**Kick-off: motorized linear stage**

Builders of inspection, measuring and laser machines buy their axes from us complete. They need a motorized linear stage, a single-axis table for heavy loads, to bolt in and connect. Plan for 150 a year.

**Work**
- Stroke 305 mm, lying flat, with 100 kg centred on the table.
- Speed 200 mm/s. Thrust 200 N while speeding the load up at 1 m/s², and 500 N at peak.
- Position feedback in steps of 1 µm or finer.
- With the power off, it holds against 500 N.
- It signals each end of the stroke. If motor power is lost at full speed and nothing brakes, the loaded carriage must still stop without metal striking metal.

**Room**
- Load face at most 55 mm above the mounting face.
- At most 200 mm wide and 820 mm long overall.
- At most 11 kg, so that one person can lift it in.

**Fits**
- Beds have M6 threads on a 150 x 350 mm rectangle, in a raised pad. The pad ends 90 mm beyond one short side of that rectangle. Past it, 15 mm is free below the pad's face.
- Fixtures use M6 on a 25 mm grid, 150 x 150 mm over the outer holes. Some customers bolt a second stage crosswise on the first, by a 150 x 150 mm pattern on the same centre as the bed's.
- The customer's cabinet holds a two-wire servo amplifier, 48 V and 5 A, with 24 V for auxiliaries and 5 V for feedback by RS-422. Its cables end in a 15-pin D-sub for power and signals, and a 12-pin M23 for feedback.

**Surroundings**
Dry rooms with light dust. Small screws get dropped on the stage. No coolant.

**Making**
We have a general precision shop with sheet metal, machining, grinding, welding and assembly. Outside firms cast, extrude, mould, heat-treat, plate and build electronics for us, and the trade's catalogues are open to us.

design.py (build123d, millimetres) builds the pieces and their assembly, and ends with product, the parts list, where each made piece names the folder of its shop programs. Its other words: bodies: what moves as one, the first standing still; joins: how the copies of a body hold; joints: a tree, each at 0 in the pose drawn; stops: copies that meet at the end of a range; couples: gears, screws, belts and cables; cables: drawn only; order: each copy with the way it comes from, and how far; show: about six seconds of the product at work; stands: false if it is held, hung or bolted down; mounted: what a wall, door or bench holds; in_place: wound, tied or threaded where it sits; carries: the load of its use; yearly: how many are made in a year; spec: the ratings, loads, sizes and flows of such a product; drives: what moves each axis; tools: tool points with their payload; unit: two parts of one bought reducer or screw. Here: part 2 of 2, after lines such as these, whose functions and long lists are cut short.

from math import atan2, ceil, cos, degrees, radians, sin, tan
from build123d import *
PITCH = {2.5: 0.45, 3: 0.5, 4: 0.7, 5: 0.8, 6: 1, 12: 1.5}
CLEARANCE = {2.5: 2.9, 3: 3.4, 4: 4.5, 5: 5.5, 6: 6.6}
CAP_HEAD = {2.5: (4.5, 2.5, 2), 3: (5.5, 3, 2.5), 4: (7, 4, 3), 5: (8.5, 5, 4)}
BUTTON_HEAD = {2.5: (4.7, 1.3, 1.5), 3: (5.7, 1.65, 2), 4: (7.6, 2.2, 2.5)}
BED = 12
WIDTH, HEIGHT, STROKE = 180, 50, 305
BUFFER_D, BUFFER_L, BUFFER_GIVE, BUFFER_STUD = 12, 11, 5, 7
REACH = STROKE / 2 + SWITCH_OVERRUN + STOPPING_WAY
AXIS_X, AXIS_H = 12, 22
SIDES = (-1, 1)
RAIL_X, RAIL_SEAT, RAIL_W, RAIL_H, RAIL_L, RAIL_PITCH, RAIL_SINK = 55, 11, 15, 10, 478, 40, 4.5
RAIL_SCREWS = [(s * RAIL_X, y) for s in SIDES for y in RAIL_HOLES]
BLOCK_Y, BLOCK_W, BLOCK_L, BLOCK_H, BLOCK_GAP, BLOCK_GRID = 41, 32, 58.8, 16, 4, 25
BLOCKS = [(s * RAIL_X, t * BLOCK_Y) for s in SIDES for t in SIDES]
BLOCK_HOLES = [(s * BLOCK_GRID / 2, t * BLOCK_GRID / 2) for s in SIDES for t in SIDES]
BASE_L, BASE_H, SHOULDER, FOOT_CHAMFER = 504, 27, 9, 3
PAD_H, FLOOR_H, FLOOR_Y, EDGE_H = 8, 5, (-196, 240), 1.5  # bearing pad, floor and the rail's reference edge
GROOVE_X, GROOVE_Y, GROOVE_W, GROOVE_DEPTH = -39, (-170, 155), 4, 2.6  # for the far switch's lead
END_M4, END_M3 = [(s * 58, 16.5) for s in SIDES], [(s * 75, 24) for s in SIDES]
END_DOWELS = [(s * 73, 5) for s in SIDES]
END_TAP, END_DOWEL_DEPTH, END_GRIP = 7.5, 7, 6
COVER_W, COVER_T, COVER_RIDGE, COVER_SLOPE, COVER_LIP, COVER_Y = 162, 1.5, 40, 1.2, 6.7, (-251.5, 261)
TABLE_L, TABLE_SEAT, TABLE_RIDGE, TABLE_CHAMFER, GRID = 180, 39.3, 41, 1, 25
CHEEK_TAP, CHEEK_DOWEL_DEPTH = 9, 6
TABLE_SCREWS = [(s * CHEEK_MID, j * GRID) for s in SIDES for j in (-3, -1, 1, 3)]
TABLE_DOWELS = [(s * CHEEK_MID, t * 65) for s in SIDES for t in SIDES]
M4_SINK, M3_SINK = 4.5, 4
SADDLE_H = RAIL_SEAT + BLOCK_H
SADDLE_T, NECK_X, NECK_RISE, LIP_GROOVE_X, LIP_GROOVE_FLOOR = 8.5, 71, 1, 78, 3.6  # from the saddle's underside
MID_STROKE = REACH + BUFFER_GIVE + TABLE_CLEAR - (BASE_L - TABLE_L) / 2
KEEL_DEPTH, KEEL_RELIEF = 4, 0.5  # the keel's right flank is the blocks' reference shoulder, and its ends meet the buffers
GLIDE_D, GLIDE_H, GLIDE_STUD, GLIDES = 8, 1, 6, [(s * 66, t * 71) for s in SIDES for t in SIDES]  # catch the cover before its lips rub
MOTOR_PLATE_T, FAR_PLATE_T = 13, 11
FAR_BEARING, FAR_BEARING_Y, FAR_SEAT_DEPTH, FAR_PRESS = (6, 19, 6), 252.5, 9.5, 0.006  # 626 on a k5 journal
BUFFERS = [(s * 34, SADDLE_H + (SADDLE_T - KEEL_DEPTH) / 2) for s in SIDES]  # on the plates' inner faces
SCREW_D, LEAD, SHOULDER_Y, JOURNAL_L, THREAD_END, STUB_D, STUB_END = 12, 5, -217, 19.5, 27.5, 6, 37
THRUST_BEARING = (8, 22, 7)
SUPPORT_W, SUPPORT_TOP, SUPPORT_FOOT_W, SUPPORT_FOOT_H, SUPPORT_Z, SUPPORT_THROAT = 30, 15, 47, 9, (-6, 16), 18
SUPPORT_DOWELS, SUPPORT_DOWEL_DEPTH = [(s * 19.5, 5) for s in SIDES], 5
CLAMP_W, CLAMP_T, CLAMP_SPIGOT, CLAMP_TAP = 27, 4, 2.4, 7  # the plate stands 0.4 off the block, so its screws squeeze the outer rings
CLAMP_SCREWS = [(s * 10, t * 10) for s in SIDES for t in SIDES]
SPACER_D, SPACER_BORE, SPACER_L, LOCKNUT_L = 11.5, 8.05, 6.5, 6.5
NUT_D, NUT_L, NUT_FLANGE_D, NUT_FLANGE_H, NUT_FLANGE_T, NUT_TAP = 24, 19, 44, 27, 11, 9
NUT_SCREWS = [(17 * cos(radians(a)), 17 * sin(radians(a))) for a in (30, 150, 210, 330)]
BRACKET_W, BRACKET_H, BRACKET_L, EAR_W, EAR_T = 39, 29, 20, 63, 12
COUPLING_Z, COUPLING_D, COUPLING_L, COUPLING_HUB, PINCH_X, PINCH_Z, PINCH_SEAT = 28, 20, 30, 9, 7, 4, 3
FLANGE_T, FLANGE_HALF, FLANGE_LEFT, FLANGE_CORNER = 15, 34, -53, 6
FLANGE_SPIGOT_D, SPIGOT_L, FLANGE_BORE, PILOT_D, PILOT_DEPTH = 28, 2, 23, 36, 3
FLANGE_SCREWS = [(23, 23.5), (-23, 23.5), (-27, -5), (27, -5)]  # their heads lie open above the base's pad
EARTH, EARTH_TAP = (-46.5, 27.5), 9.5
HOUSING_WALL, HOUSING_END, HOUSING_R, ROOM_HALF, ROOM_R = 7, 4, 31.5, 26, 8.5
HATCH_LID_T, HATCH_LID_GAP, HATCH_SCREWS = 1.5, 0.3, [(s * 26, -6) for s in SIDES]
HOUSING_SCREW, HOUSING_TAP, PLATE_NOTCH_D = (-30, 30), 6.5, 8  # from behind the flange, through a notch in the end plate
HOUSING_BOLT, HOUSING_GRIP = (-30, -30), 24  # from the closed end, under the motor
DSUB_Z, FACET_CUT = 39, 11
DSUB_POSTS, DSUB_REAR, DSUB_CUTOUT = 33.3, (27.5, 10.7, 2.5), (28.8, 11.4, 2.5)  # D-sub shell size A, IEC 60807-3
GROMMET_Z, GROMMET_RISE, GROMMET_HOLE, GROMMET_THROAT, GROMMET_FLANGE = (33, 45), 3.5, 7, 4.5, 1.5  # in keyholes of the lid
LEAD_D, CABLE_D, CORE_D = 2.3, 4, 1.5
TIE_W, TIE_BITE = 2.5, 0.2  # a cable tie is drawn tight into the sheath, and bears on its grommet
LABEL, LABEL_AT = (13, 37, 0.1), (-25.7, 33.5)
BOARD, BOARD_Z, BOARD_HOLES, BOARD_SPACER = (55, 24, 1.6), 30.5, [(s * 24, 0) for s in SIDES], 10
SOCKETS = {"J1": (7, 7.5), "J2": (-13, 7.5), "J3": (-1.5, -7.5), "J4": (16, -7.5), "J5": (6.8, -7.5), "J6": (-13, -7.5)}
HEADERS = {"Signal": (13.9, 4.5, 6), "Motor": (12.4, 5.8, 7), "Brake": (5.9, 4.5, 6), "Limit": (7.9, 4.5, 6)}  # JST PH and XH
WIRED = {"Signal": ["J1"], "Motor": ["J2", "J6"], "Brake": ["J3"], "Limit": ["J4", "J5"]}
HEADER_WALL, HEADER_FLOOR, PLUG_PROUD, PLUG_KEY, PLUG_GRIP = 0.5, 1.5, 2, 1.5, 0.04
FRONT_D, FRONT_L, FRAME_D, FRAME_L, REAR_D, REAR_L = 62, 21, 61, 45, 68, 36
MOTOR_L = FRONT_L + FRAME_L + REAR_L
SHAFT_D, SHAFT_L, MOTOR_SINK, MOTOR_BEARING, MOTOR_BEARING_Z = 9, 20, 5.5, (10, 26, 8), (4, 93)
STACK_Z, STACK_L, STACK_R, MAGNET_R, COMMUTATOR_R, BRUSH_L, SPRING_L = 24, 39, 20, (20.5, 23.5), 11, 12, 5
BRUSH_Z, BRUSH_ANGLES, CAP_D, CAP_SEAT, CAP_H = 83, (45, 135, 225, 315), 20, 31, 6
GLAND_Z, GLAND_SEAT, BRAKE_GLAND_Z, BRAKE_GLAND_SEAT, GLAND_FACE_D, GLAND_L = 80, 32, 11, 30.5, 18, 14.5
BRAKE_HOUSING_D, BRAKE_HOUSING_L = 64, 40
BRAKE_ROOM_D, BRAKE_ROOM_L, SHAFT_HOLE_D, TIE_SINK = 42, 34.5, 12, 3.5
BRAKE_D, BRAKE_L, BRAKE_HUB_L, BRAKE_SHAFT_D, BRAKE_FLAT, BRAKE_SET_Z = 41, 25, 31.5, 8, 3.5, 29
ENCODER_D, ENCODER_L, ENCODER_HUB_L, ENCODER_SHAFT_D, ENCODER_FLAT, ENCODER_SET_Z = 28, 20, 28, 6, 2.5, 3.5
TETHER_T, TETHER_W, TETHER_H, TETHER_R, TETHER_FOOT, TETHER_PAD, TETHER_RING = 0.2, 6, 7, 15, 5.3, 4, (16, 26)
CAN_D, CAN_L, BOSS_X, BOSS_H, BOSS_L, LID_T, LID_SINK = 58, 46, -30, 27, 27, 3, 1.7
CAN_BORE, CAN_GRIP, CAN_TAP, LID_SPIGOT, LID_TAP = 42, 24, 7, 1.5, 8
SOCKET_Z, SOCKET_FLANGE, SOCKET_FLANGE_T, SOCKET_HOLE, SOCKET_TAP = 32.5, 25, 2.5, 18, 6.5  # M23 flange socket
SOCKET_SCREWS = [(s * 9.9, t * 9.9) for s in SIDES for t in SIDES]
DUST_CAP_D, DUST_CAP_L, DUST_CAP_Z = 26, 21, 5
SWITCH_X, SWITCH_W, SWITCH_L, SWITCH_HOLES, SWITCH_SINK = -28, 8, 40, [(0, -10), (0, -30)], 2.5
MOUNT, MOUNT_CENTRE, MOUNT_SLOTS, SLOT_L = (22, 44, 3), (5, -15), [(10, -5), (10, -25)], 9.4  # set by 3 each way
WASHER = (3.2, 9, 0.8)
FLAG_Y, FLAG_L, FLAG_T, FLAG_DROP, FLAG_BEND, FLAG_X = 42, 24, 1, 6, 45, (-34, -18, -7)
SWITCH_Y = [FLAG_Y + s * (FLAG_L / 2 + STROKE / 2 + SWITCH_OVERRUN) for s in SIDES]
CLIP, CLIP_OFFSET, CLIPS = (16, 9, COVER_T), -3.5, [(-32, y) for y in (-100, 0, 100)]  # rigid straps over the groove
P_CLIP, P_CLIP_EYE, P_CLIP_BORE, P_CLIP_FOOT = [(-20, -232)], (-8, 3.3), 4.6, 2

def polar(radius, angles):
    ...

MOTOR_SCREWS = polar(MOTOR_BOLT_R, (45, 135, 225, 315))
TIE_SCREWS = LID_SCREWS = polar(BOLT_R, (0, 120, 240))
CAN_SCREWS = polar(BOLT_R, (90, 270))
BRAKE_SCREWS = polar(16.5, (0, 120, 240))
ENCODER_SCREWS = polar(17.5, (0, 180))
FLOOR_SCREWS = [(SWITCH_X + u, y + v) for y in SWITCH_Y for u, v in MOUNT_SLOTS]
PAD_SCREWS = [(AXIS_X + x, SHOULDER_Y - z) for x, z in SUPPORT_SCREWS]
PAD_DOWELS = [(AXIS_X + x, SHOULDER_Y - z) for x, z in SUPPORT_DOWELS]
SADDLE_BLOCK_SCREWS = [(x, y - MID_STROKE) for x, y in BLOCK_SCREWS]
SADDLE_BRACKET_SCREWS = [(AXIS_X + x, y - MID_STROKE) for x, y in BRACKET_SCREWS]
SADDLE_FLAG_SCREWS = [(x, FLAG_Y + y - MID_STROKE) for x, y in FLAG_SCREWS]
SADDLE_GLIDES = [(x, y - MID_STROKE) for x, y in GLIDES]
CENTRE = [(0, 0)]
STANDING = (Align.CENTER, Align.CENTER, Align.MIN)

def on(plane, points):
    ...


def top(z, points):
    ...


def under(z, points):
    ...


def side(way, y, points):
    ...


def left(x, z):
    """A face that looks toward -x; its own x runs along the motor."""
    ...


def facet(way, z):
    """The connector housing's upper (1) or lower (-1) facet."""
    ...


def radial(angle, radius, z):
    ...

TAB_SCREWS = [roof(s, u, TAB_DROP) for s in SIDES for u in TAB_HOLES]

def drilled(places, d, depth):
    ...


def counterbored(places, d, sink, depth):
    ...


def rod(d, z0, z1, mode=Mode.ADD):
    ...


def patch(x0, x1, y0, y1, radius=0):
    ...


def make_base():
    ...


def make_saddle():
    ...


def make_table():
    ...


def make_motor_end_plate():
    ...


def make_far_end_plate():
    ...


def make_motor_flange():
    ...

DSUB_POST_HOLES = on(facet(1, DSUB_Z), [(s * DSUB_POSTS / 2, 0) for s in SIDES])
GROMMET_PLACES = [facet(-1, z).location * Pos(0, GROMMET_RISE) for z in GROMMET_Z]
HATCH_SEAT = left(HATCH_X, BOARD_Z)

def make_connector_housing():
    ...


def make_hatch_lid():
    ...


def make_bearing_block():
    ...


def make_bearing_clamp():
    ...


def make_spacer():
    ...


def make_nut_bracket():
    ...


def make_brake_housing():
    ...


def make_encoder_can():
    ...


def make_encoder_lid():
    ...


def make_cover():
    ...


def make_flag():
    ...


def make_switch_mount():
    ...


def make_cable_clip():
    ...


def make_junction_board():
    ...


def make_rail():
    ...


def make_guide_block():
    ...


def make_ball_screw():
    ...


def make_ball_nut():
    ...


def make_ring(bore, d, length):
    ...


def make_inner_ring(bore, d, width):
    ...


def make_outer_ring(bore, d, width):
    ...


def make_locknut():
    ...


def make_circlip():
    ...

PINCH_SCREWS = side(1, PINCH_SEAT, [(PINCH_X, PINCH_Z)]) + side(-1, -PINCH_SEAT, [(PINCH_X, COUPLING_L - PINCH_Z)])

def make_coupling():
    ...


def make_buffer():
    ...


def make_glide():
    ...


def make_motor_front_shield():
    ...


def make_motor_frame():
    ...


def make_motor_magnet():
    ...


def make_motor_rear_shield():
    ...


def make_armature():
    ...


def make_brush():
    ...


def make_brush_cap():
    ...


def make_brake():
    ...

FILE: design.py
def make_brake_disc():
    with BuildPart() as disc:
        rod(14, 12, BRAKE_HUB_L)
        rod(26.5, 18.4, 20.6)
        with BuildSketch():
            Circle(BRAKE_SHAFT_D / 2)
            add(patch(-5, 5, BRAKE_FLAT, 5), mode=Mode.SUBTRACT)
        extrude(amount=BRAKE_HUB_L, mode=Mode.SUBTRACT)
        drilled(side(1, 7, [(0, BRAKE_SET_Z)]), 3, 7)
    return disc.part


def make_encoder():
    with BuildPart() as encoder:
        rod(ENCODER_D, ENCODER_HUB_L - ENCODER_L, ENCODER_HUB_L)
        fillet(encoder.edges().sort_by(Axis.Z)[-1], 1)
        with Locations((0, 0, 2 * TETHER_H)):  # pads for the tether
            Box(TETHER_W, 2 * (TETHER_R - TETHER_T), TETHER_PAD, align=STANDING)
        Hole(6.2)
    return encoder.part


def make_encoder_tether():
    """Stator coupling: a ring on two crossed pairs of leaves, stiff only against turning; its bends are drawn sharp"""
    t, w, (bore, d) = TETHER_T, TETHER_W, TETHER_RING
    with BuildPart() as tether:
        with BuildSketch(Plane.XY.offset(TETHER_H)):
            Circle(d / 2)
            Rectangle(2 * TETHER_R, w)
            Rectangle(w, 2 * TETHER_R)
            Circle(bore / 2, mode=Mode.SUBTRACT)
        extrude(amount=-t)
        with PolarLocations(TETHER_R - t, 2):  # down to the brake housing
            Box(t, w, TETHER_H, align=(Align.MIN, Align.CENTER, Align.MIN))
            Box(t + TETHER_FOOT, w, t, align=(Align.MIN, Align.CENTER, Align.MIN))
        with Locations((0, 0, TETHER_H)), PolarLocations(TETHER_R - t, 2, 90):  # up to the encoder's pads
            Box(t, w, TETHER_H + TETHER_PAD, align=(Align.MIN, Align.CENTER, Align.MIN))
        drilled(top(t, ENCODER_SCREWS), CLEARANCE[2.5], t)
    return tether.part


def make_encoder_hub():
    with BuildPart() as hub:
        rod(12, 1, ENCODER_HUB_L)
        Hole(ENCODER_SHAFT_D / 2)
        drilled(side(1, 6, [(0, ENCODER_SET_Z)]), 3, 6)
    return hub.part


# Bought: electrics and fasteners

def make_limit_switch():
    with BuildPart() as switch:
        extrude(patch(-SWITCH_W / 2, SWITCH_W / 2, SWITCH_W / 2 - SWITCH_L, SWITCH_W / 2, 1), SWITCH_W)
        counterbored(top(SWITCH_W, SWITCH_HOLES), 2.5, SWITCH_SINK, SWITCH_W)
    return switch.part


def make_d_sub():
    with BuildPart() as plug:
        with BuildSketch():
            RectangleRounded(39.2, 12.5, 1)
        extrude(amount=0.8)
        with BuildSketch() as shell:
            Trapezoid(27, 9.2, 80, rotation=180)
            fillet(shell.vertices(), 2.5)
        extrude(amount=6.7)
        with BuildSketch(Plane.XY.offset(0.8)):
            offset(shell.sketch, -0.5)
        extrude(amount=6, mode=Mode.SUBTRACT)
        with BuildSketch():
            RectangleRounded(*DSUB_REAR)
        extrude(amount=-4)
        with Locations(*[(2.74 * (i - (n - 1) / 2), y, -0.5) for n, y in ((8, 1.42), (7, -1.42)) for i in range(n)]):
            Cylinder(0.5, 13)
        drilled(top(0.8, [(s * DSUB_POSTS / 2, 0) for s in SIDES]), 3.1, 0.8)
    return plug.part


def plug_outline(length, width):
    with BuildSketch() as sketch:
        Rectangle(length - 2 * HEADER_WALL, width - 2 * HEADER_WALL)
        Rectangle(PLUG_KEY, width / 2, align=(Align.CENTER, Align.MIN))
    return Pos(0, 0, HEADER_FLOOR) * sketch.sketch


def make_header(length, width, height):
    with BuildPart() as header:
        Box(length, width, height, align=STANDING)
        extrude(plug_outline(length, width), height, mode=Mode.SUBTRACT)
    return header.part


def make_plug(length, width, height):
    with BuildPart() as plug:
        extrude(plug_outline(length + PLUG_GRIP, width + PLUG_GRIP), height - HEADER_FLOOR + PLUG_PROUD)
    return plug.part


def make_jack_post():
    with BuildPart() as post:
        with BuildSketch():
            RegularPolygon(2.4, 6, major_radius=False)
        extrude(amount=5)
        rod(3, -5, 0)
        drilled(top(5, CENTRE), 2.8, 4)  # 4-40 UNC
    return post.part


def make_encoder_socket():
    with BuildPart() as socket:
        with BuildSketch():
            RectangleRounded(SOCKET_FLANGE, SOCKET_FLANGE, 2.5)
        extrude(amount=SOCKET_FLANGE_T)
        rod(SOCKET_HOLE - 0.4, -6, 0)
        rod(21, SOCKET_FLANGE_T, 12)
        rod(23, 12, 22)
        rod(19, 10, 22, Mode.SUBTRACT)
        with Locations(*top(10, polar(6.5, range(0, 360, 40)) + polar(2.3, (0, 120, 240)))):
            Cylinder(0.5, 7, align=STANDING)
        drilled(top(SOCKET_FLANGE_T, SOCKET_SCREWS), 2.7, SOCKET_FLANGE_T)
    return socket.part


def make_dust_cap():
    with BuildPart() as cap:
        rod(DUST_CAP_D, 0, DUST_CAP_L)
        with BuildSketch(Plane.XY.offset(DUST_CAP_L)):
            Circle(DUST_CAP_D / 2 + 1.3)
            with PolarLocations(DUST_CAP_D / 2 + 1.3, 24):
                Circle(0.8, mode=Mode.SUBTRACT)
        extrude(amount=-4)
        rod(23, 0, 22 - DUST_CAP_Z, Mode.SUBTRACT)
    return cap.part


def make_gland():
    with BuildPart() as gland:
        with BuildSketch():
            RegularPolygon(7, 6, major_radius=False, rotation=30)
        extrude(amount=4)
        with BuildSketch(Plane.XY.offset(6)):
            RegularPolygon(7, 6, major_radius=False, rotation=30)
        extrude(amount=6)
        rod(12, -6, 6)
        rod(13.6, 12, GLAND_L)
        fillet(gland.edges().sort_by(Axis.Z)[-1], 1.5)
        Hole(2.25)
    return gland.part


def make_grommet():
    with BuildPart() as grommet:
        rod(10, 0, GROMMET_FLANGE)
        rod(GROMMET_HOLE, -HATCH_LID_T, 0)
        rod(9, -HATCH_LID_T - GROMMET_FLANGE, -HATCH_LID_T)
        Hole(2.25)
    return grommet.part


def make_cable_tie():
    with BuildPart() as tie:
        with BuildSketch():
            Circle(CABLE_D / 2 + 1)
            with Locations((-CABLE_D / 2 - 2, 0)):
                Rectangle(3.5, 4)
            Circle(CABLE_D / 2 - TIE_BITE, mode=Mode.SUBTRACT)
        extrude(amount=-TIE_W)
    return tie.part


def make_p_clip():
    with BuildPart() as clip:
        with BuildSketch(Plane.XZ):
            add(patch(P_CLIP_EYE[0], 4, 0, P_CLIP_FOOT))
            with Locations(P_CLIP_EYE):
                Circle(P_CLIP_EYE[1])
                Circle(P_CLIP_BORE / 2, mode=Mode.SUBTRACT)
        extrude(amount=4, both=True)
        Hole(CLEARANCE[3] / 2)
    return clip.part


def make_label():
    with BuildPart() as label:
        with BuildSketch():
            RectangleRounded(*LABEL[:2], 0.5)
        extrude(amount=LABEL[2])
    return label.part


def key_socket(z, key, depth):
    with BuildSketch(Plane.XY.offset(z)) as sketch:
        RegularPolygon(key / 2, 6, major_radius=False)
    extrude(sketch.sketch, -depth, mode=Mode.SUBTRACT)


def make_cap_screw(d, length):
    head, height, key = CAP_HEAD[d]
    with BuildPart() as screw:
        rod(head, 0, height)
        rod(d, -length, 0)
        ends = screw.edges().filter_by(GeomType.CIRCLE).sort_by(Axis.Z)
        chamfer([ends[0], ends[-1]], d / 10)
        key_socket(height, key, 0.55 * height)
    return screw.part


def make_button_screw(d, length):
    head, height, key = BUTTON_HEAD[d]
    with BuildPart() as screw:
        with BuildSketch(Plane.XZ):
            with BuildLine():
                Polyline((0.6 * key, height), (0, height), (0, -length), (d / 2, -length), (d / 2, 0), (head / 2, 0), (head / 2, 0.25))
                RadiusArc((head / 2, 0.25), (0.6 * key, height), -d)
            make_face()
        revolve(axis=Axis.Z)
        key_socket(height, key, 0.6 * height)
    return screw.part


def make_set_screw():
    with BuildPart() as screw:
        rod(3, -3, 0)
        chamfer(screw.edges().sort_by(Axis.Z)[0], 0.35)
        key_socket(0, 1.5, 1.2)
    return screw.part


def make_dowel(d, length):
    with BuildPart() as dowel:
        rod(d, 0, length)
        chamfer(dowel.edges().filter_by(GeomType.CIRCLE), d / 10)
    return dowel.part


# Places in the product

def across(y, x=AXIS_X, h=AXIS_H):
    """A frame across the stage whose z points toward the motor's end."""
    return Location((x, y, BED + h), (90, 0, 0))


AT_BASE = Location((0, 0, BED))
AT_SADDLE = AT_BASE * Pos(0, 0, SADDLE_H)
AT_BRIDGE = AT_SADDLE * Pos(0, -MID_STROKE, 0)
AT_TABLE = AT_BASE * Pos(0, 0, HEIGHT)
AT_MOUNTS = [AT_BASE * Pos(SWITCH_X, y, FLOOR_H) for y in SWITCH_Y]
AT_P_CLIP = AT_BASE * top(PAD_H, P_CLIP)[0]
AT_MOTOR_PLATE = across(-BASE_L / 2, 0, 0)
AT_FAR_PLATE = across(BASE_L / 2 + FAR_PLATE_T, 0, 0)
AT_SPINDLE = across(SHOULDER_Y)
AT_FAR_BEARING = across(FAR_BEARING_Y + FAR_BEARING[2])
AT_BRACKET = across(-MID_STROKE)
AT_NUT = AT_BRACKET * Pos(0, 0, -BRACKET_L / 2)
AT_COUPLING = AT_SPINDLE * Location((0, 0, COUPLING_Z), (0, 0, 90))
AT_FLANGE = across(-BASE_L / 2 - MOTOR_PLATE_T)
AT_MOTOR = AT_FLANGE * Pos(0, 0, FLANGE_T)
AT_BRAKE_HOUSING = AT_MOTOR * Pos(0, 0, MOTOR_L)
AT_BRAKE = AT_BRAKE_HOUSING * Pos(0, 0, SPIGOT_L)
AT_CAN = AT_BRAKE_HOUSING * Pos(0, 0, BRAKE_HOUSING_L)
AT_ENCODER = AT_CAN * Pos(0, 0, SPIGOT_L)
AT_SOCKET = AT_CAN * left(BOSS_X, SOCKET_Z).location
AT_DSUB = AT_MOTOR * facet(1, DSUB_Z).location
AT_BOARD = AT_MOTOR * left(FLANGE_LEFT + HOUSING_WALL + BOARD_SPACER + BOARD[2], BOARD_Z).location
AT_GLANDS = [AT_MOTOR * left(-GLAND_SEAT, GLAND_Z).location, AT_BRAKE_HOUSING * left(-BRAKE_GLAND_SEAT, BRAKE_GLAND_Z).location]
AT_HEADERS = {kind: [AT_BOARD * Pos(*SOCKETS[socket], BOARD[2]) for socket in sockets] for kind, sockets in WIRED.items()}
AT_GROMMETS = [AT_MOTOR * place for place in GROMMET_PLACES]

if __name__ == "__main__":
    rail, guide_block, buffer, glide = make_rail(), make_guide_block(), make_buffer(), make_glide()
    switch_mount, limit_switch, cable_clip = make_switch_mount(), make_limit_switch(), make_cable_clip()
    thrust_inner, thrust_outer = make_inner_ring(*THRUST_BEARING), make_outer_ring(*THRUST_BEARING)
    motor_inner, motor_outer = make_inner_ring(*MOTOR_BEARING), make_outer_ring(*MOTOR_BEARING)
    magnet, brush, brush_spring, brush_cap = make_motor_magnet(), make_brush(), make_ring(4, 5, SPRING_L), make_brush_cap()
    gland, grommet, jack_post, set_screw = make_gland(), make_grommet(), make_jack_post(), make_set_screw()
    washer, board_spacer, cable_tie = make_ring(*WASHER), make_ring(2.7, 5, BOARD_SPACER), make_cable_tie()
    dowel_3, dowel_4 = make_dowel(3, 12), make_dowel(4, 12)
    m2_5 = {length: make_cap_screw(2.5, length) for length in (6, 8)}
    m3 = {length: make_cap_screw(3, length) for length in (8, 10, 12, 16, 30, 45)}
    m4 = {length: make_cap_screw(4, length) for length in (14, 16, 20)}
    m5 = make_cap_screw(5, 16)
    button_m2_5 = {length: make_button_screw(2.5, length) for length in (6, 8, 16)}
    button_m3 = {length: make_button_screw(3, length) for length in (6, 8)}
    pair = 2 * THRUST_BEARING[2]

    assembly = Compound(children=[
        AT_BASE * make_base(),  # Base-1
        *[AT_BASE * Pos(s * RAIL_X, 0, RAIL_SEAT) * rail for s in SIDES],  # Rail
        *[AT_BASE * p * m3[12] for p in top(RAIL_SEAT + RAIL_H - RAIL_SINK, RAIL_SCREWS)],  # Rail screw
        *[AT_BRIDGE * p * guide_block for p in top(-BLOCK_H, BLOCKS)],  # Guide block
        *[at * switch_mount for at in AT_MOUNTS],  # Switch mount
        *[AT_BASE * p * washer for p in top(FLOOR_H + MOUNT[2], FLOOR_SCREWS)],  # Mount washer
        *[AT_BASE * p * m3[8] for p in top(FLOOR_H + MOUNT[2] + WASHER[2], FLOOR_SCREWS)],  # Mount screw
        *[at * Pos(0, 0, MOUNT[2]) * limit_switch for at in AT_MOUNTS],  # Limit switch
        *[at * p * m2_5[8] for at in AT_MOUNTS for p in top(MOUNT[2] + SWITCH_W - SWITCH_SINK, SWITCH_HOLES)],  # Switch screw
        *[AT_BASE * p * cable_clip for p in top(FLOOR_H, CLIPS)],  # Cable clip
        *[AT_BASE * p * button_m3[6] for p in top(FLOOR_H + CLIP[2], CLIPS)],  # Clip screw
        AT_P_CLIP * make_p_clip(),  # P-clip-1
        AT_P_CLIP * Pos(0, 0, P_CLIP_FOOT) * button_m3[8],  # P-clip screw-1

        AT_SPINDLE * make_ball_screw(),  # Ball screw-1
        AT_SPINDLE * make_bearing_block(),  # Bearing block-1
        *[AT_BASE * p * dowel_3 for p in top(PAD_H - SUPPORT_DOWEL_DEPTH, PAD_DOWELS)],  # Support dowel
        *[AT_BASE * p * m4[16] for p in top(PAD_H + SUPPORT_FOOT_H, PAD_SCREWS)],  # Support screw
        *[AT_SPINDLE * Pos(0, 0, z) * thrust_outer for z in (0, pair / 2)],  # Fixed bearing outer ring
        *[AT_SPINDLE * Pos(0, 0, z) * thrust_inner for z in (0, pair / 2)],  # Fixed bearing inner ring
        AT_SPINDLE * Pos(0, 0, pair + CLAMP_SPIGOT) * make_bearing_clamp(),  # Bearing clamp-1
        *[AT_SPINDLE * p * m3[10] for p in top(pair + CLAMP_SPIGOT + CLAMP_T, CLAMP_SCREWS)],  # Clamp screw
        AT_SPINDLE * Pos(0, 0, pair) * make_spacer(),  # Spacer-1
        AT_SPINDLE * Pos(0, 0, pair + SPACER_L) * make_locknut(),  # Locknut-1
        AT_FAR_BEARING * make_outer_ring(*FAR_BEARING),  # Far bearing outer ring-1
        AT_FAR_BEARING * make_inner_ring(*FAR_BEARING),  # Far bearing inner ring-1
        AT_FAR_BEARING * Pos(0, 0, -0.7) * make_circlip(),  # Circlip-1
        AT_COUPLING * make_coupling(),  # Coupling-1
        *[AT_COUPLING * p * m2_5[8] for p in PINCH_SCREWS],  # Coupling screw

        AT_NUT * make_ball_nut(),  # Ball nut-1
        AT_BRACKET * make_nut_bracket(),  # Nut bracket-1
        *[AT_NUT * p * m4[14] for p in under(M4_SINK - NUT_FLANGE_T, NUT_SCREWS)],  # Nut screw
        AT_SADDLE * make_saddle(),  # Saddle-1
        *[AT_SADDLE * p * m3[8] for p in top(SADDLE_T - M3_SINK, SADDLE_BLOCK_SCREWS)],  # Block screw
        *[AT_SADDLE * p * m4[14] for p in top(SADDLE_T - M4_SINK, SADDLE_BRACKET_SCREWS)],  # Bracket screw
        AT_BRIDGE * Pos(0, FLAG_Y, -KEEL_DEPTH) * make_flag(),  # Flag-1
        *[AT_SADDLE * p * m3[8] for p in under(-KEEL_DEPTH - FLAG_T, SADDLE_FLAG_SCREWS)],  # Flag screw
        *[AT_SADDLE * p * glide for p in top(SADDLE_T, SADDLE_GLIDES)],  # Cover glide
        AT_TABLE * make_table(),  # Table-1
        *[AT_BASE * p * dowel_3 for p in top(TABLE_SEAT - CHEEK_DOWEL_DEPTH, TABLE_DOWELS)],  # Table dowel
        *[AT_TABLE * p * m4[14] for p in top(-M4_SINK, TABLE_SCREWS)],  # Table screw

        AT_MOTOR_PLATE * make_motor_end_plate(),  # Motor end plate-1
        AT_FAR_PLATE * make_far_end_plate(),  # Far end plate-1
        *[AT_BASE * p * dowel_4 for s in SIDES for p in side(s, s * (BASE_L / 2 - END_DOWEL_DEPTH), END_DOWELS)],  # Plate dowel
        *[AT_BASE * p * m4[14] for s in SIDES for p in side(s, s * (BASE_L / 2 + END_GRIP), END_M4)],  # Plate screw
        *[AT_BASE * p * m3[12] for s in SIDES for p in side(s, s * (BASE_L / 2 + END_GRIP), END_M3)],  # Corner screw
        *[AT_BASE * p * buffer for s in SIDES for p in side(-s, s * BASE_L / 2, BUFFERS)],  # Buffer
        AT_BASE * Pos(0, 0, COVER_RIDGE) * make_cover(),  # Cover-1
        *[AT_FAR_PLATE * p * button_m3[8] for p in under(-COVER_T, TAB_SCREWS)],  # Cover screw

        AT_FLANGE * make_motor_flange(),  # Motor flange-1
        *[AT_FLANGE * p * m4[20] for p in under(-END_GRIP, FLANGE_SCREWS)],  # Flange screw
        AT_MOTOR * Pos(*EARTH) * make_button_screw(4, 8),  # Earth screw-1
        *[AT_FLANGE * p * m5 for p in under(MOTOR_SINK, MOTOR_SCREWS)],  # Motor screw
        AT_MOTOR * make_motor_front_shield(),  # Motor front shield-1
        AT_MOTOR * Pos(0, 0, FRONT_L) * make_motor_frame(),  # Motor frame-1
        AT_MOTOR * Pos(0, 0, FRONT_L + FRAME_L) * make_motor_rear_shield(),  # Motor rear shield-1
        *[AT_MOTOR * Location((0, 0, STACK_Z), (0, 0, a - 35)) * magnet for a in BRUSH_ANGLES],  # Motor magnet
        AT_MOTOR * make_armature(),  # Armature-1
        *[AT_MOTOR * Pos(0, 0, z) * motor_outer for z in MOTOR_BEARING_Z],  # Motor bearing outer ring
        *[AT_MOTOR * Pos(0, 0, z) * motor_inner for z in MOTOR_BEARING_Z],  # Motor bearing inner ring
        *[AT_MOTOR * radial(a, COMMUTATOR_R, BRUSH_Z) * brush for a in BRUSH_ANGLES],  # Brush
        *[AT_MOTOR * radial(a, COMMUTATOR_R + BRUSH_L, BRUSH_Z) * brush_spring for a in BRUSH_ANGLES],  # Brush spring
        *[AT_MOTOR * radial(a, CAP_SEAT, BRUSH_Z) * brush_cap for a in BRUSH_ANGLES],  # Brush cap

        AT_BRAKE * make_brake(),  # Brake-1
        AT_BRAKE * make_brake_disc(),  # Brake disc-1
        AT_BRAKE * side(1, BRAKE_FLAT + 3, [(0, BRAKE_SET_Z)])[0] * set_screw,  # Set screw-1
        *[AT_BRAKE * p * m3[30] for p in top(BRAKE_L, BRAKE_SCREWS)],  # Brake screw
        AT_BRAKE_HOUSING * make_brake_housing(),  # Brake housing-1
        *[AT_BRAKE_HOUSING * p * m3[45] for p in top(BRAKE_HOUSING_L - TIE_SINK, TIE_SCREWS)],  # Tie screw
        *[at * gland for at in AT_GLANDS],  # Gland
        AT_ENCODER * make_encoder(),  # Encoder-1
        AT_ENCODER * make_encoder_hub(),  # Encoder hub-1
        AT_ENCODER * make_encoder_tether(),  # Encoder tether-1
        AT_ENCODER * side(1, ENCODER_FLAT + 3, [(0, ENCODER_SET_Z)])[0] * set_screw,  # Set screw-2
        *[AT_ENCODER * p * m2_5[6] for p in top(TETHER_T, ENCODER_SCREWS)],  # Encoder screw
        AT_CAN * make_encoder_can(),  # Encoder can-1
        *[AT_CAN * p * m3[30] for p in top(CAN_GRIP, CAN_SCREWS)],  # Can screw
        AT_CAN * Pos(0, 0, CAN_L) * make_encoder_lid(),  # Encoder lid-1
        *[AT_CAN * p * button_m3[8] for p in top(CAN_L + LID_T - LID_SINK, LID_SCREWS)],  # Lid screw
        AT_SOCKET * make_encoder_socket(),  # Encoder socket-1
        *[AT_SOCKET * p * button_m2_5[8] for p in top(SOCKET_FLANGE_T, SOCKET_SCREWS)],  # Socket screw
        AT_SOCKET * Pos(0, 0, DUST_CAP_Z) * make_dust_cap(),  # Dust cap-1

        AT_MOTOR * make_connector_housing(),  # Connector housing-1
        AT_FLANGE * under(M3_SINK, [HOUSING_SCREW])[0] * m3[16],  # Upper housing screw-1
        AT_MOTOR * Pos(*HOUSING_BOLT, HOUSING_GRIP) * m3[30],  # Lower housing screw-1
        AT_BOARD * make_junction_board(),  # Junction board-1
        *[AT_BOARD * p * board_spacer for p in top(BOARD[2], BOARD_HOLES)],  # Board spacer
        *[AT_BOARD * p * button_m2_5[16] for p in under(0, BOARD_HOLES)],  # Board screw
        *[at * make_header(*HEADERS["Signal"]) for at in AT_HEADERS["Signal"]],  # Signal header
        *[at * make_plug(*HEADERS["Signal"]) for at in AT_HEADERS["Signal"]],  # Signal plug
        *[at * make_header(*HEADERS["Motor"]) for at in AT_HEADERS["Motor"]],  # Motor header
        *[at * make_plug(*HEADERS["Motor"]) for at in AT_HEADERS["Motor"]],  # Motor plug
        *[at * make_header(*HEADERS["Brake"]) for at in AT_HEADERS["Brake"]],  # Brake header
        *[at * make_plug(*HEADERS["Brake"]) for at in AT_HEADERS["Brake"]],  # Brake plug
        *[at * make_header(*HEADERS["Limit"]) for at in AT_HEADERS["Limit"]],  # Limit header
        *[at * make_plug(*HEADERS["Limit"]) for at in AT_HEADERS["Limit"]],  # Limit plug
        AT_DSUB * make_d_sub(),  # D-sub-1
        *[AT_MOTOR * p * Pos(0, 0, 0.8) * jack_post for p in DSUB_POST_HOLES],  # Jack post
        AT_MOTOR * make_hatch_lid(),  # Hatch lid-1
        *[AT_MOTOR * p * button_m2_5[6] for p in on(HATCH_SEAT.offset(HATCH_LID_T), HATCH_SCREWS)],  # Hatch screw
        *[at * grommet for at in AT_GROMMETS],  # Grommet
        *[at * Pos(0, 0, -HATCH_LID_T - GROMMET_FLANGE) * cable_tie for at in AT_GROMMETS],  # Cable tie
        AT_MOTOR * side(1, FLANGE_HALF, [LABEL_AT])[0] * make_label(),  # Label-1
    ])


# The product

def copies(name, count, first=1):
    return [f"{name}-{i}" for i in range(first, first + count)]


def point(at, x=0, y=0, z=0):
    return [round(v, 2) for v in (at * Pos(x, y, z)).position]


def via(at, place, way):
    """A cable's place and direction, given in that frame."""
    return ["frame", point(at, *place), [round(b - a, 2) for a, b in zip(point(at), point(at, *way))]]


def plugged(socket, way):
    height = next(HEADERS[kind][2] for kind in WIRED if socket in WIRED[kind])
    return via(AT_BOARD, (*SOCKETS[socket], BOARD[2] + height + PLUG_PROUD), way)


def lead_way(way):
    """A switch's lead lies beside the other from the P-clip to the connector housing."""
    x, z = P_CLIP_EYE[0] + way * LEAD_D / 2, P_CLIP_EYE[1]
    return [via(AT_P_CLIP, (x, y, z), NEAR) for y in (5, point(AT_MOTOR)[1] - point(AT_P_CLIP)[1])]


def entry(i):
    """A cable passes its grommet and the tie behind it."""
    return [via(AT_GROMMETS[i], (0, 0, z), DOWN) for z in (GROMMET_FLANGE, -HATCH_LID_T - GROMMET_FLANGE - TIE_W)]


def thread(d, start, end, male=False, pitch=None):
    return {"male": male, "d": d, "pitch": pitch or PITCH[d], "from": list(start), "to": list(end)}


def threads(places, d, depth, start=0):
    return [thread(d, point(p, z=-start), point(p, z=-depth)) for p in places]


def made(folder, finish, material="aluminium 6061-T6"):
    return {"folder": folder, "material": material, "finish": finish}


def bought(name, material, finish, grams, **more):
    return {"bought": name, "material": material, "finish": finish, "grams": grams, **more}


def standard(name):
    return {"bought": name, "finish": "stainless steel"}


def put(names, way, travel=50, **more):
    return {"put": names, "from": list(way), "travel": travel, **more}


BLACK, CLEAR, STEEL, NICKEL = "#35333a anodised aluminium", "aluminium", "steel", "nickel"
GUIDE = "miniature linear ball guide size 15, rail 478 mm with two long blocks, light preload"
BALL_SCREW = "ground ball screw 12 x 5 C3 with preloaded flange nut and machined ends"
MOTOR = "DC servo motor RS320H 48 V 4.5 A 0.5 Nm 3000 rpm"
BRAKE = "spring-applied holding brake 24 V 10 W 1.5 Nm"
ENCODER = "hollow-shaft rotary encoder 5 V 0.5 W, 5000 lines, RS-422, with spring stator coupling"
ANGULAR = "angular contact ball bearing 708 A, 8 x 22 x 7, matched pair"
UP, DOWN, NEAR, FAR, LEFT, RIGHT = (0, 0, 1), (0, 0, -1), (0, -1, 0), (0, 1, 0), (-1, 0, 0), (1, 0, 0)
OFF_UPPER_FACET, OFF_LOWER_FACET = (tuple(Plane(at).z_dir) for at in (AT_DSUB, AT_GROMMETS[0]))
TRAVEL = [MID_STROKE - REACH, MID_STROKE + REACH]
COVERED = [f"Rail screw-{i}" for i, (_, y) in enumerate(RAIL_SCREWS, 1) if abs(y + MID_STROKE) < BLOCK_Y + BLOCK_L / 2]
MOTOR_PARTS = ["Motor front shield-1", "Motor frame-1", "Motor rear shield-1", "Armature-1", *copies("Motor magnet", 4),
               *copies("Motor bearing outer ring", 2), *copies("Motor bearing inner ring", 2),
               *copies("Brush", 4), *copies("Brush spring", 4), *copies("Brush cap", 4)]

BOARD_HEADERS, BOARD_PLUGS = ([name for kind in WIRED for name in copies(f"{kind} {half}", len(WIRED[kind]))] for half in ("header", "plug"))
SWITCH_TAIL = (0, SWITCH_W / 2 - SWITCH_L, MOUNT[2] + SWITCH_W / 2)
GROOVE_H = FLOOR_H - GROOVE_DEPTH / 2

product = {
    "name": "LS-180 motorized linear stage",
    "yearly": 150,
    "pieces": {
        "Base": made("base", BLACK),
        "Saddle": made("saddle", BLACK),
        "Table": made("table", BLACK),
        "Motor end plate": made("motor_end_plate", BLACK),
        "Far end plate": made("far_end_plate", BLACK),
        "Motor flange": made("motor_flange", BLACK),
        "Connector housing": made("connector_housing", BLACK),
        "Bearing block": made("bearing_block", BLACK),
        "Nut bracket": made("nut_bracket", BLACK),
        "Bearing clamp": made("bearing_clamp", "blackened steel", "steel C45"),
        "Spacer": made("spacer", "blackened steel", "steel C45"),
        "Brake housing": made("brake_housing", CLEAR),
        "Encoder can": made("encoder_can", CLEAR),
        "Encoder lid": made("encoder_lid", CLEAR),
        "Cover": made("cover", CLEAR, "aluminium 5052-H32"),
        "Hatch lid": made("hatch_lid", BLACK, "aluminium 5052-H32"),
        "Cable clip": made("cable_clip", CLEAR, "aluminium 5052-H32"),
        "Flag": made("flag", "zinc steel", "steel DC01"),
        "Switch mount": made("switch_mount", "zinc steel", "steel DC01"),
        "Junction board": made("junction_board", "green plastic", "FR4"),

        "Rail": bought(GUIDE, "steel", STEEL, 507),
        "Guide block": bought(GUIDE, "steel", STEEL, 92, threads=threads(top(BLOCK_H, BLOCK_HOLES), 3, 4.5)),
        "Ball screw": bought(BALL_SCREW, "steel", STEEL, 398, threads=[thread(8, (0, 0, JOURNAL_L), (0, 0, THREAD_END), True, 1)]),
        "Ball nut": bought(BALL_SCREW, "steel", STEEL, 125),
        "Fixed bearing outer ring": bought(ANGULAR, "steel", STEEL, 8),
        "Fixed bearing inner ring": bought(ANGULAR, "steel", STEEL, 4),
        "Far bearing outer ring": {"bought": "BEARING 626"},
        "Far bearing inner ring": {"bought": "BEARING 626"},
        "Locknut": bought("self-locking bearing locknut M8 x 1", "steel", "blackened steel", 6,
                          threads=[thread(8, (0, 0, 0), (0, 0, LOCKNUT_L), pitch=1)]),
        "Circlip": {"bought": "DIN6799 4"},
        "Coupling": bought("bellows coupling 20 x 30, aluminium clamp hubs, bores 6 and 9, 2 Nm, 0.2 offset", "aluminium", CLEAR, 20,
                           threads=threads(PINCH_SCREWS, 2.5, 9.5, PINCH_SEAT + 0.4)),
        "Buffer": bought("elastomer profile damper 12 x 11, 5 mm stroke, 3 J, with M3 steel screw", "rubber", "black rubber", 1.5,
                         threads=[thread(3, (0, 0, 0), (0, 0, -BUFFER_STUD), True)]),
        "Cover glide": bought("acetal glide button 8 x 1 with M4 stud", "acetal (POM)", "white plastic", 0.2,
                              threads=[thread(4, (0, 0, 0), (0, 0, -GLIDE_STUD), True)]),

        "Motor front shield": bought(MOTOR, "aluminium", CLEAR, 130, threads=threads(under(0, MOTOR_SCREWS), 5, 10)),
        "Motor frame": bought(MOTOR, "steel", "#3c3a42 paint", 420),
        "Motor rear shield": bought(MOTOR, "aluminium", CLEAR, 235, threads=[
            *threads(top(REAR_L, TIE_SCREWS), 3, 10), *threads(top(REAR_L + SPIGOT_L, BRAKE_SCREWS), 3, 9),
            *threads([left(-GLAND_SEAT, GLAND_Z - FRONT_L - FRAME_L).location], 12, 11)]),
        "Motor magnet": bought(MOTOR, "rare-earth magnet", NICKEL, 24),
        "Armature": bought(MOTOR, "steel", "copper", 480),
        "Motor bearing outer ring": bought(MOTOR, "steel", STEEL, 13),
        "Motor bearing inner ring": bought(MOTOR, "steel", STEEL, 6),
        "Brush": bought(MOTOR, "carbon", "dark grey plastic", 2),
        "Brush spring": bought(MOTOR, "steel", STEEL, 0.2),
        "Brush cap": bought(MOTOR, "bakelite", "black plastic", 3),
        "Brake": bought(BRAKE, "steel", "blackened steel", 200),
        "Brake disc": bought(BRAKE, "steel", STEEL, 22, threads=threads(side(1, 7, [(0, BRAKE_SET_Z)]), 3, 7 - BRAKE_FLAT)),
        "Encoder": bought(ENCODER, "aluminium", "black plastic", 30),
        "Encoder tether": bought(ENCODER, "stainless spring steel 301", "stainless steel", 1, flexible=True),
        "Encoder hub": bought(ENCODER, "brass", "brass", 15, threads=threads(side(1, 6, [(0, ENCODER_SET_Z)]), 3, 3)),
        "Limit switch": bought("inductive proximity switch 8 x 8 x 40, range 2.5 mm, 24 V, PNP normally closed, with lead and PH plug",
                               "PBT", "orange plastic", 12),
        "D-sub": bought("D-sub connector DA-15, male, solder cups, 5 A a pin", "steel", "brass", 10),
        **{f"{kind} {half}": bought(f"JST {series} {half}, keyed", "PA6", "white plastic", 0.4) for half in ("header", "plug")
           for kind, series in (("Signal", "PH 6-pin"), ("Motor", "XH 4-pin"), ("Brake", "PH 2-pin"), ("Limit", "PH 3-pin"))},
        "Jack post": bought("D-sub jack post, M3 stud", "brass", NICKEL, 1, threads=[thread(3, (0, 0, 0), (0, 0, -5), True)]),
        "Encoder socket": bought("M23 flange socket, 12 pins", "brass", NICKEL, 40, threads=[thread(23, (0, 0, 12), (0, 0, 22), True, 1)]),
        "Dust cap": bought("dust cap for M23 socket", "PA6", "black plastic", 5,
                           threads=[thread(23, (0, 0, 0), (0, 0, 22 - DUST_CAP_Z), pitch=1)]),
        "Gland": bought("brass cable gland M12 x 1.5, short, for 3 to 5 mm", "brass", NICKEL, 12, threads=[thread(12, (0, 0, 0), (0, 0, -6), True)]),
        "Grommet": bought("rubber grommet for a 7 mm hole in 1.5 mm sheet", "rubber", "black rubber", 0.4),
        "Cable tie": bought("nylon cable tie 2.5 mm", "PA6", "black plastic", 0.1),  # takes a pull on the loop off the plug
        "P-clip": bought("nylon P-clip for 4.6 mm", "PA6", "white plastic", 0.3),
        "Board spacer": bought("nylon spacer 5 x 2.7 x 10", "PA6", "white plastic", 0.2),
        "Label": bought("blank self-adhesive polyester label 13 x 37", "PET", "white plastic", 0.1),

        "Rail screw": standard("ISO4762 M3x12"),
        "Mount washer": bought("large washer 3.2 x 9 x 0.8, ISO 7093", "stainless steel", "stainless steel", 0.35),
        "Mount screw": standard("ISO4762 M3x8"),
        "Switch screw": standard("ISO4762 M2.5x8"),
        "Clip screw": standard("ISO7380 M3x6"),
        "P-clip screw": standard("ISO7380 M3x8"),
        "Support dowel": standard("ISO2338 3x12"),
        "Support screw": standard("ISO4762 M4x16"),
        "Clamp screw": standard("ISO4762 M3x10"),
        "Coupling screw": standard("ISO4762 M2.5x8"),  # with thread locker
        "Nut screw": standard("ISO4762 M4x14"),
        "Block screw": standard("ISO4762 M3x8"),
        "Bracket screw": standard("ISO4762 M4x14"),
        "Flag screw": standard("ISO4762 M3x8"),
        "Table dowel": standard("ISO2338 3x12"),
        "Table screw": standard("ISO4762 M4x14"),
        "Plate dowel": standard("ISO2338 4x12"),
        "Plate screw": standard("ISO4762 M4x14"),
        "Corner screw": standard("ISO4762 M3x12"),
        "Cover screw": standard("ISO7380 M3x8"),
        "Flange screw": standard("ISO4762 M4x20"),
        "Earth screw": standard("ISO7380 M4x8"),  # in a bare thread; a ball-end key reaches it over the D-sub
        "Motor screw": standard("ISO4762 M5x16"),
        "Set screw": standard("ISO4026 M3x3"),  # with thread locker
        "Brake screw": standard("ISO4762 M3x30"),
        "Tie screw": standard("ISO4762 M3x45"),
        "Encoder screw": standard("ISO4762 M2.5x6"),
        "Can screw": standard("ISO4762 M3x30"),
        "Lid screw": standard("ISO7380 M3x8"),
        "Socket screw": standard("ISO7380 M2.5x8"),
        "Upper housing screw": standard("ISO4762 M3x16"),
        "Lower housing screw": standard("ISO4762 M3x30"),
        "Board screw": standard("ISO7380 M2.5x16"),
        "Hatch screw": {"bought": "ISO7380 M2.5x6", "finish": "blackened steel"},
    },
    "bodies": {
        "frame": ["Base-1"],
        "carriage": ["Saddle-1", "Table-1", "Ball nut-1", "Nut bracket-1", "Flag-1", *copies("Guide block", 4), *copies("Block screw", 16),
                     *copies("Nut screw", 4), *copies("Bracket screw", 4), *copies("Flag screw", 2), *copies("Table dowel", 4),
                     *copies("Table screw", 8), *copies("Cover glide", 4)],
        "spindle": ["Ball screw-1", *copies("Fixed bearing inner ring", 2), "Far bearing inner ring-1", "Spacer-1", "Locknut-1", "Circlip-1",
                    "Coupling-1", *copies("Coupling screw", 2), "Armature-1", *copies("Motor bearing inner ring", 2), "Brake disc-1",
                    "Encoder hub-1", *copies("Set screw", 2)],
    },
    "joins": [
        *[[dowel, "Base-1", "press"] for dowel in copies("Support dowel", 2) + copies("Plate dowel", 4)],
        *[[dowel, "Saddle-1", "press"] for dowel in copies("Table dowel", 4)],
        ["Far bearing inner ring-1", "Ball screw-1", "press"],
        ["Coupling-1", "Ball screw-1", "clamp"],
        ["Coupling-1", "Armature-1", "clamp"],
        *[[header, "Junction board-1", "solder"] for header in BOARD_HEADERS],
        *[[plug, header, "press"] for plug, header in zip(BOARD_PLUGS, BOARD_HEADERS)],  # friction locks that a hand pulls apart
        ["Label-1", "Connector housing-1", "glue"],
    ],
    "joints": [  # the travel is from buffer to buffer; the limit switches keep it to the rated stroke
        {"name": "travel", "type": "slide", "on": "frame", "moves": "carriage", "at": point(AT_TABLE), "axis": [0, 1, 0], "range": TRAVEL},
        {"name": "screw", "type": "hinge", "on": "frame", "moves": "spindle", "at": point(AT_SPINDLE), "axis": [0, 1, 0]},
    ],
    "stops": [{"joint": "travel", "at": TRAVEL[0], "between": ["Saddle-1", "Buffer-1"]},
              {"joint": "travel", "at": TRAVEL[1], "between": ["Saddle-1", "Buffer-3"]}],
    "couples": [{"follows": "screw", "drive": "travel", "ratio": -360 / LEAD, "between": ["Ball screw-1", "Ball nut-1"], "unit": True}],
    # 0.5 Nm less 0.06 Nm of drag gives 500 N on a 5 mm lead at 90% efficiency; 200 mm/s is 2400 rpm.
    # Pushing 200 N while speeding 100 kg up at 1 m/s2 takes 0.43 Nm.
    # With the rotor, 234 kg move and hold 4.7 J at 200 mm/s: 500 N stop them 9.4 mm past a limit switch, short of the buffers.
    # Should nothing brake, two buffers take it at 1.9 kN, of which 1.1 kN pass the nut and the fixed bearing.
    "drives": [{"joint": "travel", "by": ["Motor frame-1", "Armature-1"], "rated": 200, "peak": 500, "speed": 200, "brake": True}],
    "tools": [{"on": "Table-1", "at": point(AT_TABLE), "payload_kg": 100}],
    # Rails, all from the external controller, which fuses them and limits the motor to 5 A.
    # Its stop button cuts the 48 V and the brake's 24 V, so that the brake closes:
    #   48 V 4.5 A, servo amplifier: D-sub (three pins a pole), harness, J2, J6 (two pins a pole), motor cable, brushes
    #   24 V 0.42 A, brake output: D-sub, harness, J1, J3 with a suppressor that lets it close fast, brake cable, brake coil
    #   24 V 30 mA, limit inputs: D-sub, harness, J1, J4 and J5, switch leads, near and far switch;
    #     a switch gives 24 V while the way is free, so a broken wire or a lost supply reads as its limit
    #   5 V 0.1 A, encoder input: M23 socket, encoder lead; A, B and index as RS-422 pairs
    "cables": [
        {"d": CABLE_D, "finish": "black rubber", "through": [  # motor
            via(AT_GLANDS[0], (0, 0, -11), UP), via(AT_GLANDS[0], (0, 0, GLAND_L), UP),
            via(AT_MOTOR, (-62, -15, 78), (0, -1, -0.3)), via(AT_MOTOR, (-60, -31, 61), (0.2, -0.2, -0.95)), *entry(1)]},
        {"d": CORE_D, "finish": "red rubber", "through": [  # its cores
            entry(1)[-1], via(AT_BOARD, (8, -13, 4), LEFT), via(AT_BOARD, (-3, -13, 7), (-0.7, 0.1, 0.7)),
            via(AT_BOARD, (-8, -10, 15), (-0.9, 0.4, 0)), plugged("J6", DOWN)]},
        {"d": CABLE_D, "finish": "black rubber", "through": [  # brake
            via(AT_GLANDS[1], (0, 0, -13.5), UP), via(AT_GLANDS[1], (0, 0, GLAND_L), UP),
            via(AT_MOTOR, (-62, 3, 104), (-0.7, -0.1, -0.7)), via(AT_MOTOR, (-72, -13, 83), (0, -0.6, -0.8)),
            via(AT_MOTOR, (-64, -31, 50), (0.3, -0.15, -0.95)), *entry(0)]},
        {"d": CORE_D, "finish": "black rubber", "through": [  # its cores
            entry(0)[-1], via(AT_BOARD, (5, -12, 8), (0.2, 0.3, 0.9)), via(AT_BOARD, (2.5, -9, 14), (-0.9, 0.4, 0)), plugged("J3", DOWN)]},
        {"d": LEAD_D, "finish": "grey rubber", "through": [  # near limit switch; its last 50 mm lift out of the hatch
            via(AT_MOUNTS[0], SWITCH_TAIL, NEAR), *lead_way(1), via(AT_BOARD, (-24, -4.5, 5), (0.9, 0.4, 0)),
            via(AT_BOARD, (-14, -1.3, 5), RIGHT), via(AT_BOARD, (8, -2.5, 14.5), (0.9, -0.3, 0.1)), plugged("J4", (0.4, -0.3, -0.9))]},
        {"d": LEAD_D, "finish": "grey rubber", "through": [  # far limit switch, likewise
            via(AT_MOUNTS[1], SWITCH_TAIL, NEAR), via(AT_BASE, (GROOVE_X, GROOVE_Y[1] - 10, FLOOR_H + 2), (0, -1, -0.2)),
            via(AT_BASE, (GROOVE_X, GROOVE_Y[1] - 35, GROOVE_H), NEAR), via(AT_BASE, (GROOVE_X, GROOVE_Y[0] + 30, GROOVE_H), NEAR),
            via(AT_BASE, (GROOVE_X, GROOVE_Y[0], PAD_H + 2), (0, -1, 0.1)), *lead_way(-1), via(AT_BOARD, (-24, -4.5, 8), (0.9, 0.4, 0)),
            via(AT_BOARD, (-14, -1.3, 9), (0.9, 0, 0.3)), via(AT_BOARD, (-1, -3, 15), (0.9, -0.3, 0.1)), plugged("J5", (0.4, -0.3, -0.9))]},
        {"d": 3, "finish": "red rubber", "through": [  # motor harness
            via(AT_DSUB, (-6, 0, -7), DOWN), via(AT_BOARD, (-2.5, 12, 4.5), (-0.5, -0.7, 0.4)),
            via(AT_BOARD, (-4, 6, 11), (-0.2, -0.3, 0.9)), via(AT_BOARD, (-8.5, 6, 15), LEFT), plugged("J2", (-0.3, 0.1, -0.9))]},
        {"d": 2.5, "finish": "blue rubber", "through": [  # signal harness
            via(AT_DSUB, (6, 0, -7), DOWN), via(AT_BOARD, (17, 11, 5), (0.1, -0.9, 0.4)),
            via(AT_BOARD, (16.5, 6, 11), (-0.3, -0.3, 0.9)), via(AT_BOARD, (11.5, 6, 14.5), LEFT), plugged("J1", (-0.3, 0.1, -0.9))]},
        {"d": 3, "finish": "grey rubber", "through": [  # encoder, slack so that it leaves the tether free
            via(AT_ENCODER, (10, 0, ENCODER_HUB_L), UP), via(AT_ENCODER, (-1, 0, ENCODER_HUB_L + 10), LEFT), via(AT_SOCKET, (0, 0, -6), UP)]},
    ],
    "order": [
        {"put": ["Base-1"]},
        put(copies("Support dowel", 2), UP), put(copies("Plate dowel", 2), NEAR), put(copies("Plate dowel", 2, 3), FAR),
        put(["Rail-1", *copies("Guide block", 2)], UP), put(["Rail-2", *copies("Guide block", 2, 3)], UP),
        put([screw for screw in copies("Rail screw", len(RAIL_SCREWS)) if screw not in COVERED], UP),
        put(COVERED, UP, aside={block: [0, 150, 0] for block in copies("Guide block", 4)}),
        put(copies("Switch mount", 2), UP), put(copies("Mount washer", 4), UP), put(copies("Mount screw", 4), UP),
        put(copies("Limit switch", 2), UP), put(copies("Switch screw", 4), UP),
        put(copies("Cable clip", 3), UP), put(copies("Clip screw", 3), UP),
        {"group": "screw and nut", "steps": [
            {"put": ["Ball screw-1", "Ball nut-1"]}, put(["Nut bracket-1"], NEAR, 270), put(copies("Nut screw", 4), FAR),
            put(["Far bearing outer ring-1", "Far bearing inner ring-1"], FAR), put(["Circlip-1"], LEFT)]},
        {"group": "spindle", "steps": [
            {"put": ["Bearing block-1"]},
            *[put([f"Fixed bearing outer ring-{i}", f"Fixed bearing inner ring-{i}"], NEAR) for i in (1, 2)],
            put(["Bearing clamp-1"], NEAR), put(copies("Clamp screw", 4), NEAR), put(["@screw and nut"], FAR),
            put(["Spacer-1"], NEAR), put(["Locknut-1"], NEAR), put(["Coupling-1"], NEAR), put(["Coupling screw-1"], LEFT)]},
        put(["@spindle"], UP), put(copies("Support screw", 4), UP),
        {"group": "far end", "steps": [{"put": ["Far end plate-1"]}, put(copies("Buffer", 2, 3), NEAR)]},
        put(["@far end"], FAR), put(copies("Plate screw", 2, 3) + copies("Corner screw", 2, 3), FAR),
        {"group": "saddle", "steps": [{"put": ["Saddle-1"]}, put(copies("Table dowel", 4), UP), put(copies("Cover glide", 4), UP),
                                      put(["Flag-1"], DOWN), put(copies("Flag screw", 2), DOWN)]},
        # The keel's shoulder is pressed against the right blocks; the bracket's screws are tightened with the carriage at the motor end.
        put(["@saddle"], UP), put(copies("Block screw", 16), UP), put(copies("Bracket screw", 4), UP),
        {"group": "board", "steps": [{"put": ["Junction board-1"]}, put(BOARD_HEADERS, LEFT)]},
        {"group": "connector box", "steps": [
            {"put": ["Connector housing-1"]}, put(["D-sub-1"], OFF_UPPER_FACET), put(copies("Jack post", 2), OFF_UPPER_FACET), put(["Label-1"], UP),
            put(copies("Board spacer", 2), RIGHT, 60), put(["@board"], RIGHT, 60), put(copies("Board screw", 2), RIGHT, 60),
            put(["Signal plug-1", "Motor plug-1"], LEFT)]},
        {"group": "drive", "steps": [
            {"put": ["Motor flange-1"]}, put(["Earth screw-1"], NEAR), put(MOTOR_PARTS, NEAR, 100), put(copies("Motor screw", 4), FAR),
            put(["Brake-1", "Brake disc-1"], NEAR, 80), put(copies("Brake screw", 3), NEAR, 80), put(["Set screw-1"], UP),
            put(["Brake housing-1"], NEAR, 80), put(copies("Tie screw", 3), NEAR, 80), put(copies("Gland", 2), LEFT),
            put(["Encoder-1", "Encoder hub-1", "Encoder tether-1"], NEAR), put(["Set screw-2"], UP), put(copies("Encoder screw", 2), NEAR),
            put(["Encoder can-1"], NEAR), put(copies("Can screw", 2), NEAR, 60),
            put(["Encoder socket-1"], LEFT), put(copies("Socket screw", 4), LEFT), put(["Dust cap-1"], LEFT),
            put(["Encoder lid-1"], NEAR), put(copies("Lid screw", 3), NEAR),
            {"put": ["@connector box"], "path": [[0, -2.6, 0], [-70, 0, 0]]},
            put(["Upper housing screw-1"], FAR), put(["Lower housing screw-1"], NEAR, 180),
            put(["Motor end plate-1"], FAR), put(copies("Flange screw", 4), FAR), put(copies("Buffer", 2), FAR)]},
        put(["@drive"], NEAR), put(copies("Plate screw", 2) + copies("Corner screw", 2), NEAR), put(["Coupling screw-2"], RIGHT),
        # The switch leads are pushed through plate and flange, and all leads are plugged in through the open hatch.
        # Motor and brake cable come with grommet and plug on them, and are laid into the lid's keyholes.
        put(["Motor plug-2", "Brake plug-1", *copies("Limit plug", 2)], LEFT), put(["P-clip-1"], UP), put(["P-clip screw-1"], UP),
        {"group": "hatch", "steps": [{"put": ["Hatch lid-1"]}, put(copies("Grommet", 2), OFF_LOWER_FACET),
                                     {"put": copies("Cable tie", 2), "in_place": "tied"}]},
        put(["@hatch"], LEFT), put(copies("Hatch screw", 2), LEFT),
        put(["Table-1"], UP), put(copies("Table screw", 8), UP),
        put(["Cover-1"], FAR, 530), put(copies("Cover screw", 4), FAR),
    ],
    "show": [{"move": {"travel": MID_STROKE + STROKE / 2}, "seconds": 1.4}, {"move": {"travel": MID_STROKE - STROKE / 2}, "seconds": 2.6},
             *[{"move": {"travel": y}, "seconds": 0.7} for y in (-100, -50, 0)]],
    "carries": [{"on": ["Table-1"], "newtons": 1000}],
    # Bolted by four M6 to a bed's raised pad, past which the motor hangs below the mounting face.
    "stands": False,
    "mounted": ["Base-1"],
    "spec": {"size": [737, 180, 68], "grams": 9556, "volts": 48, "watts": 230, "mates": [["Table-1", "M6"]],
             "loads": [{"on": "Table-1", "newtons": 200, "way": [0, 1, 0], "at": point(AT_TABLE)}]},
}
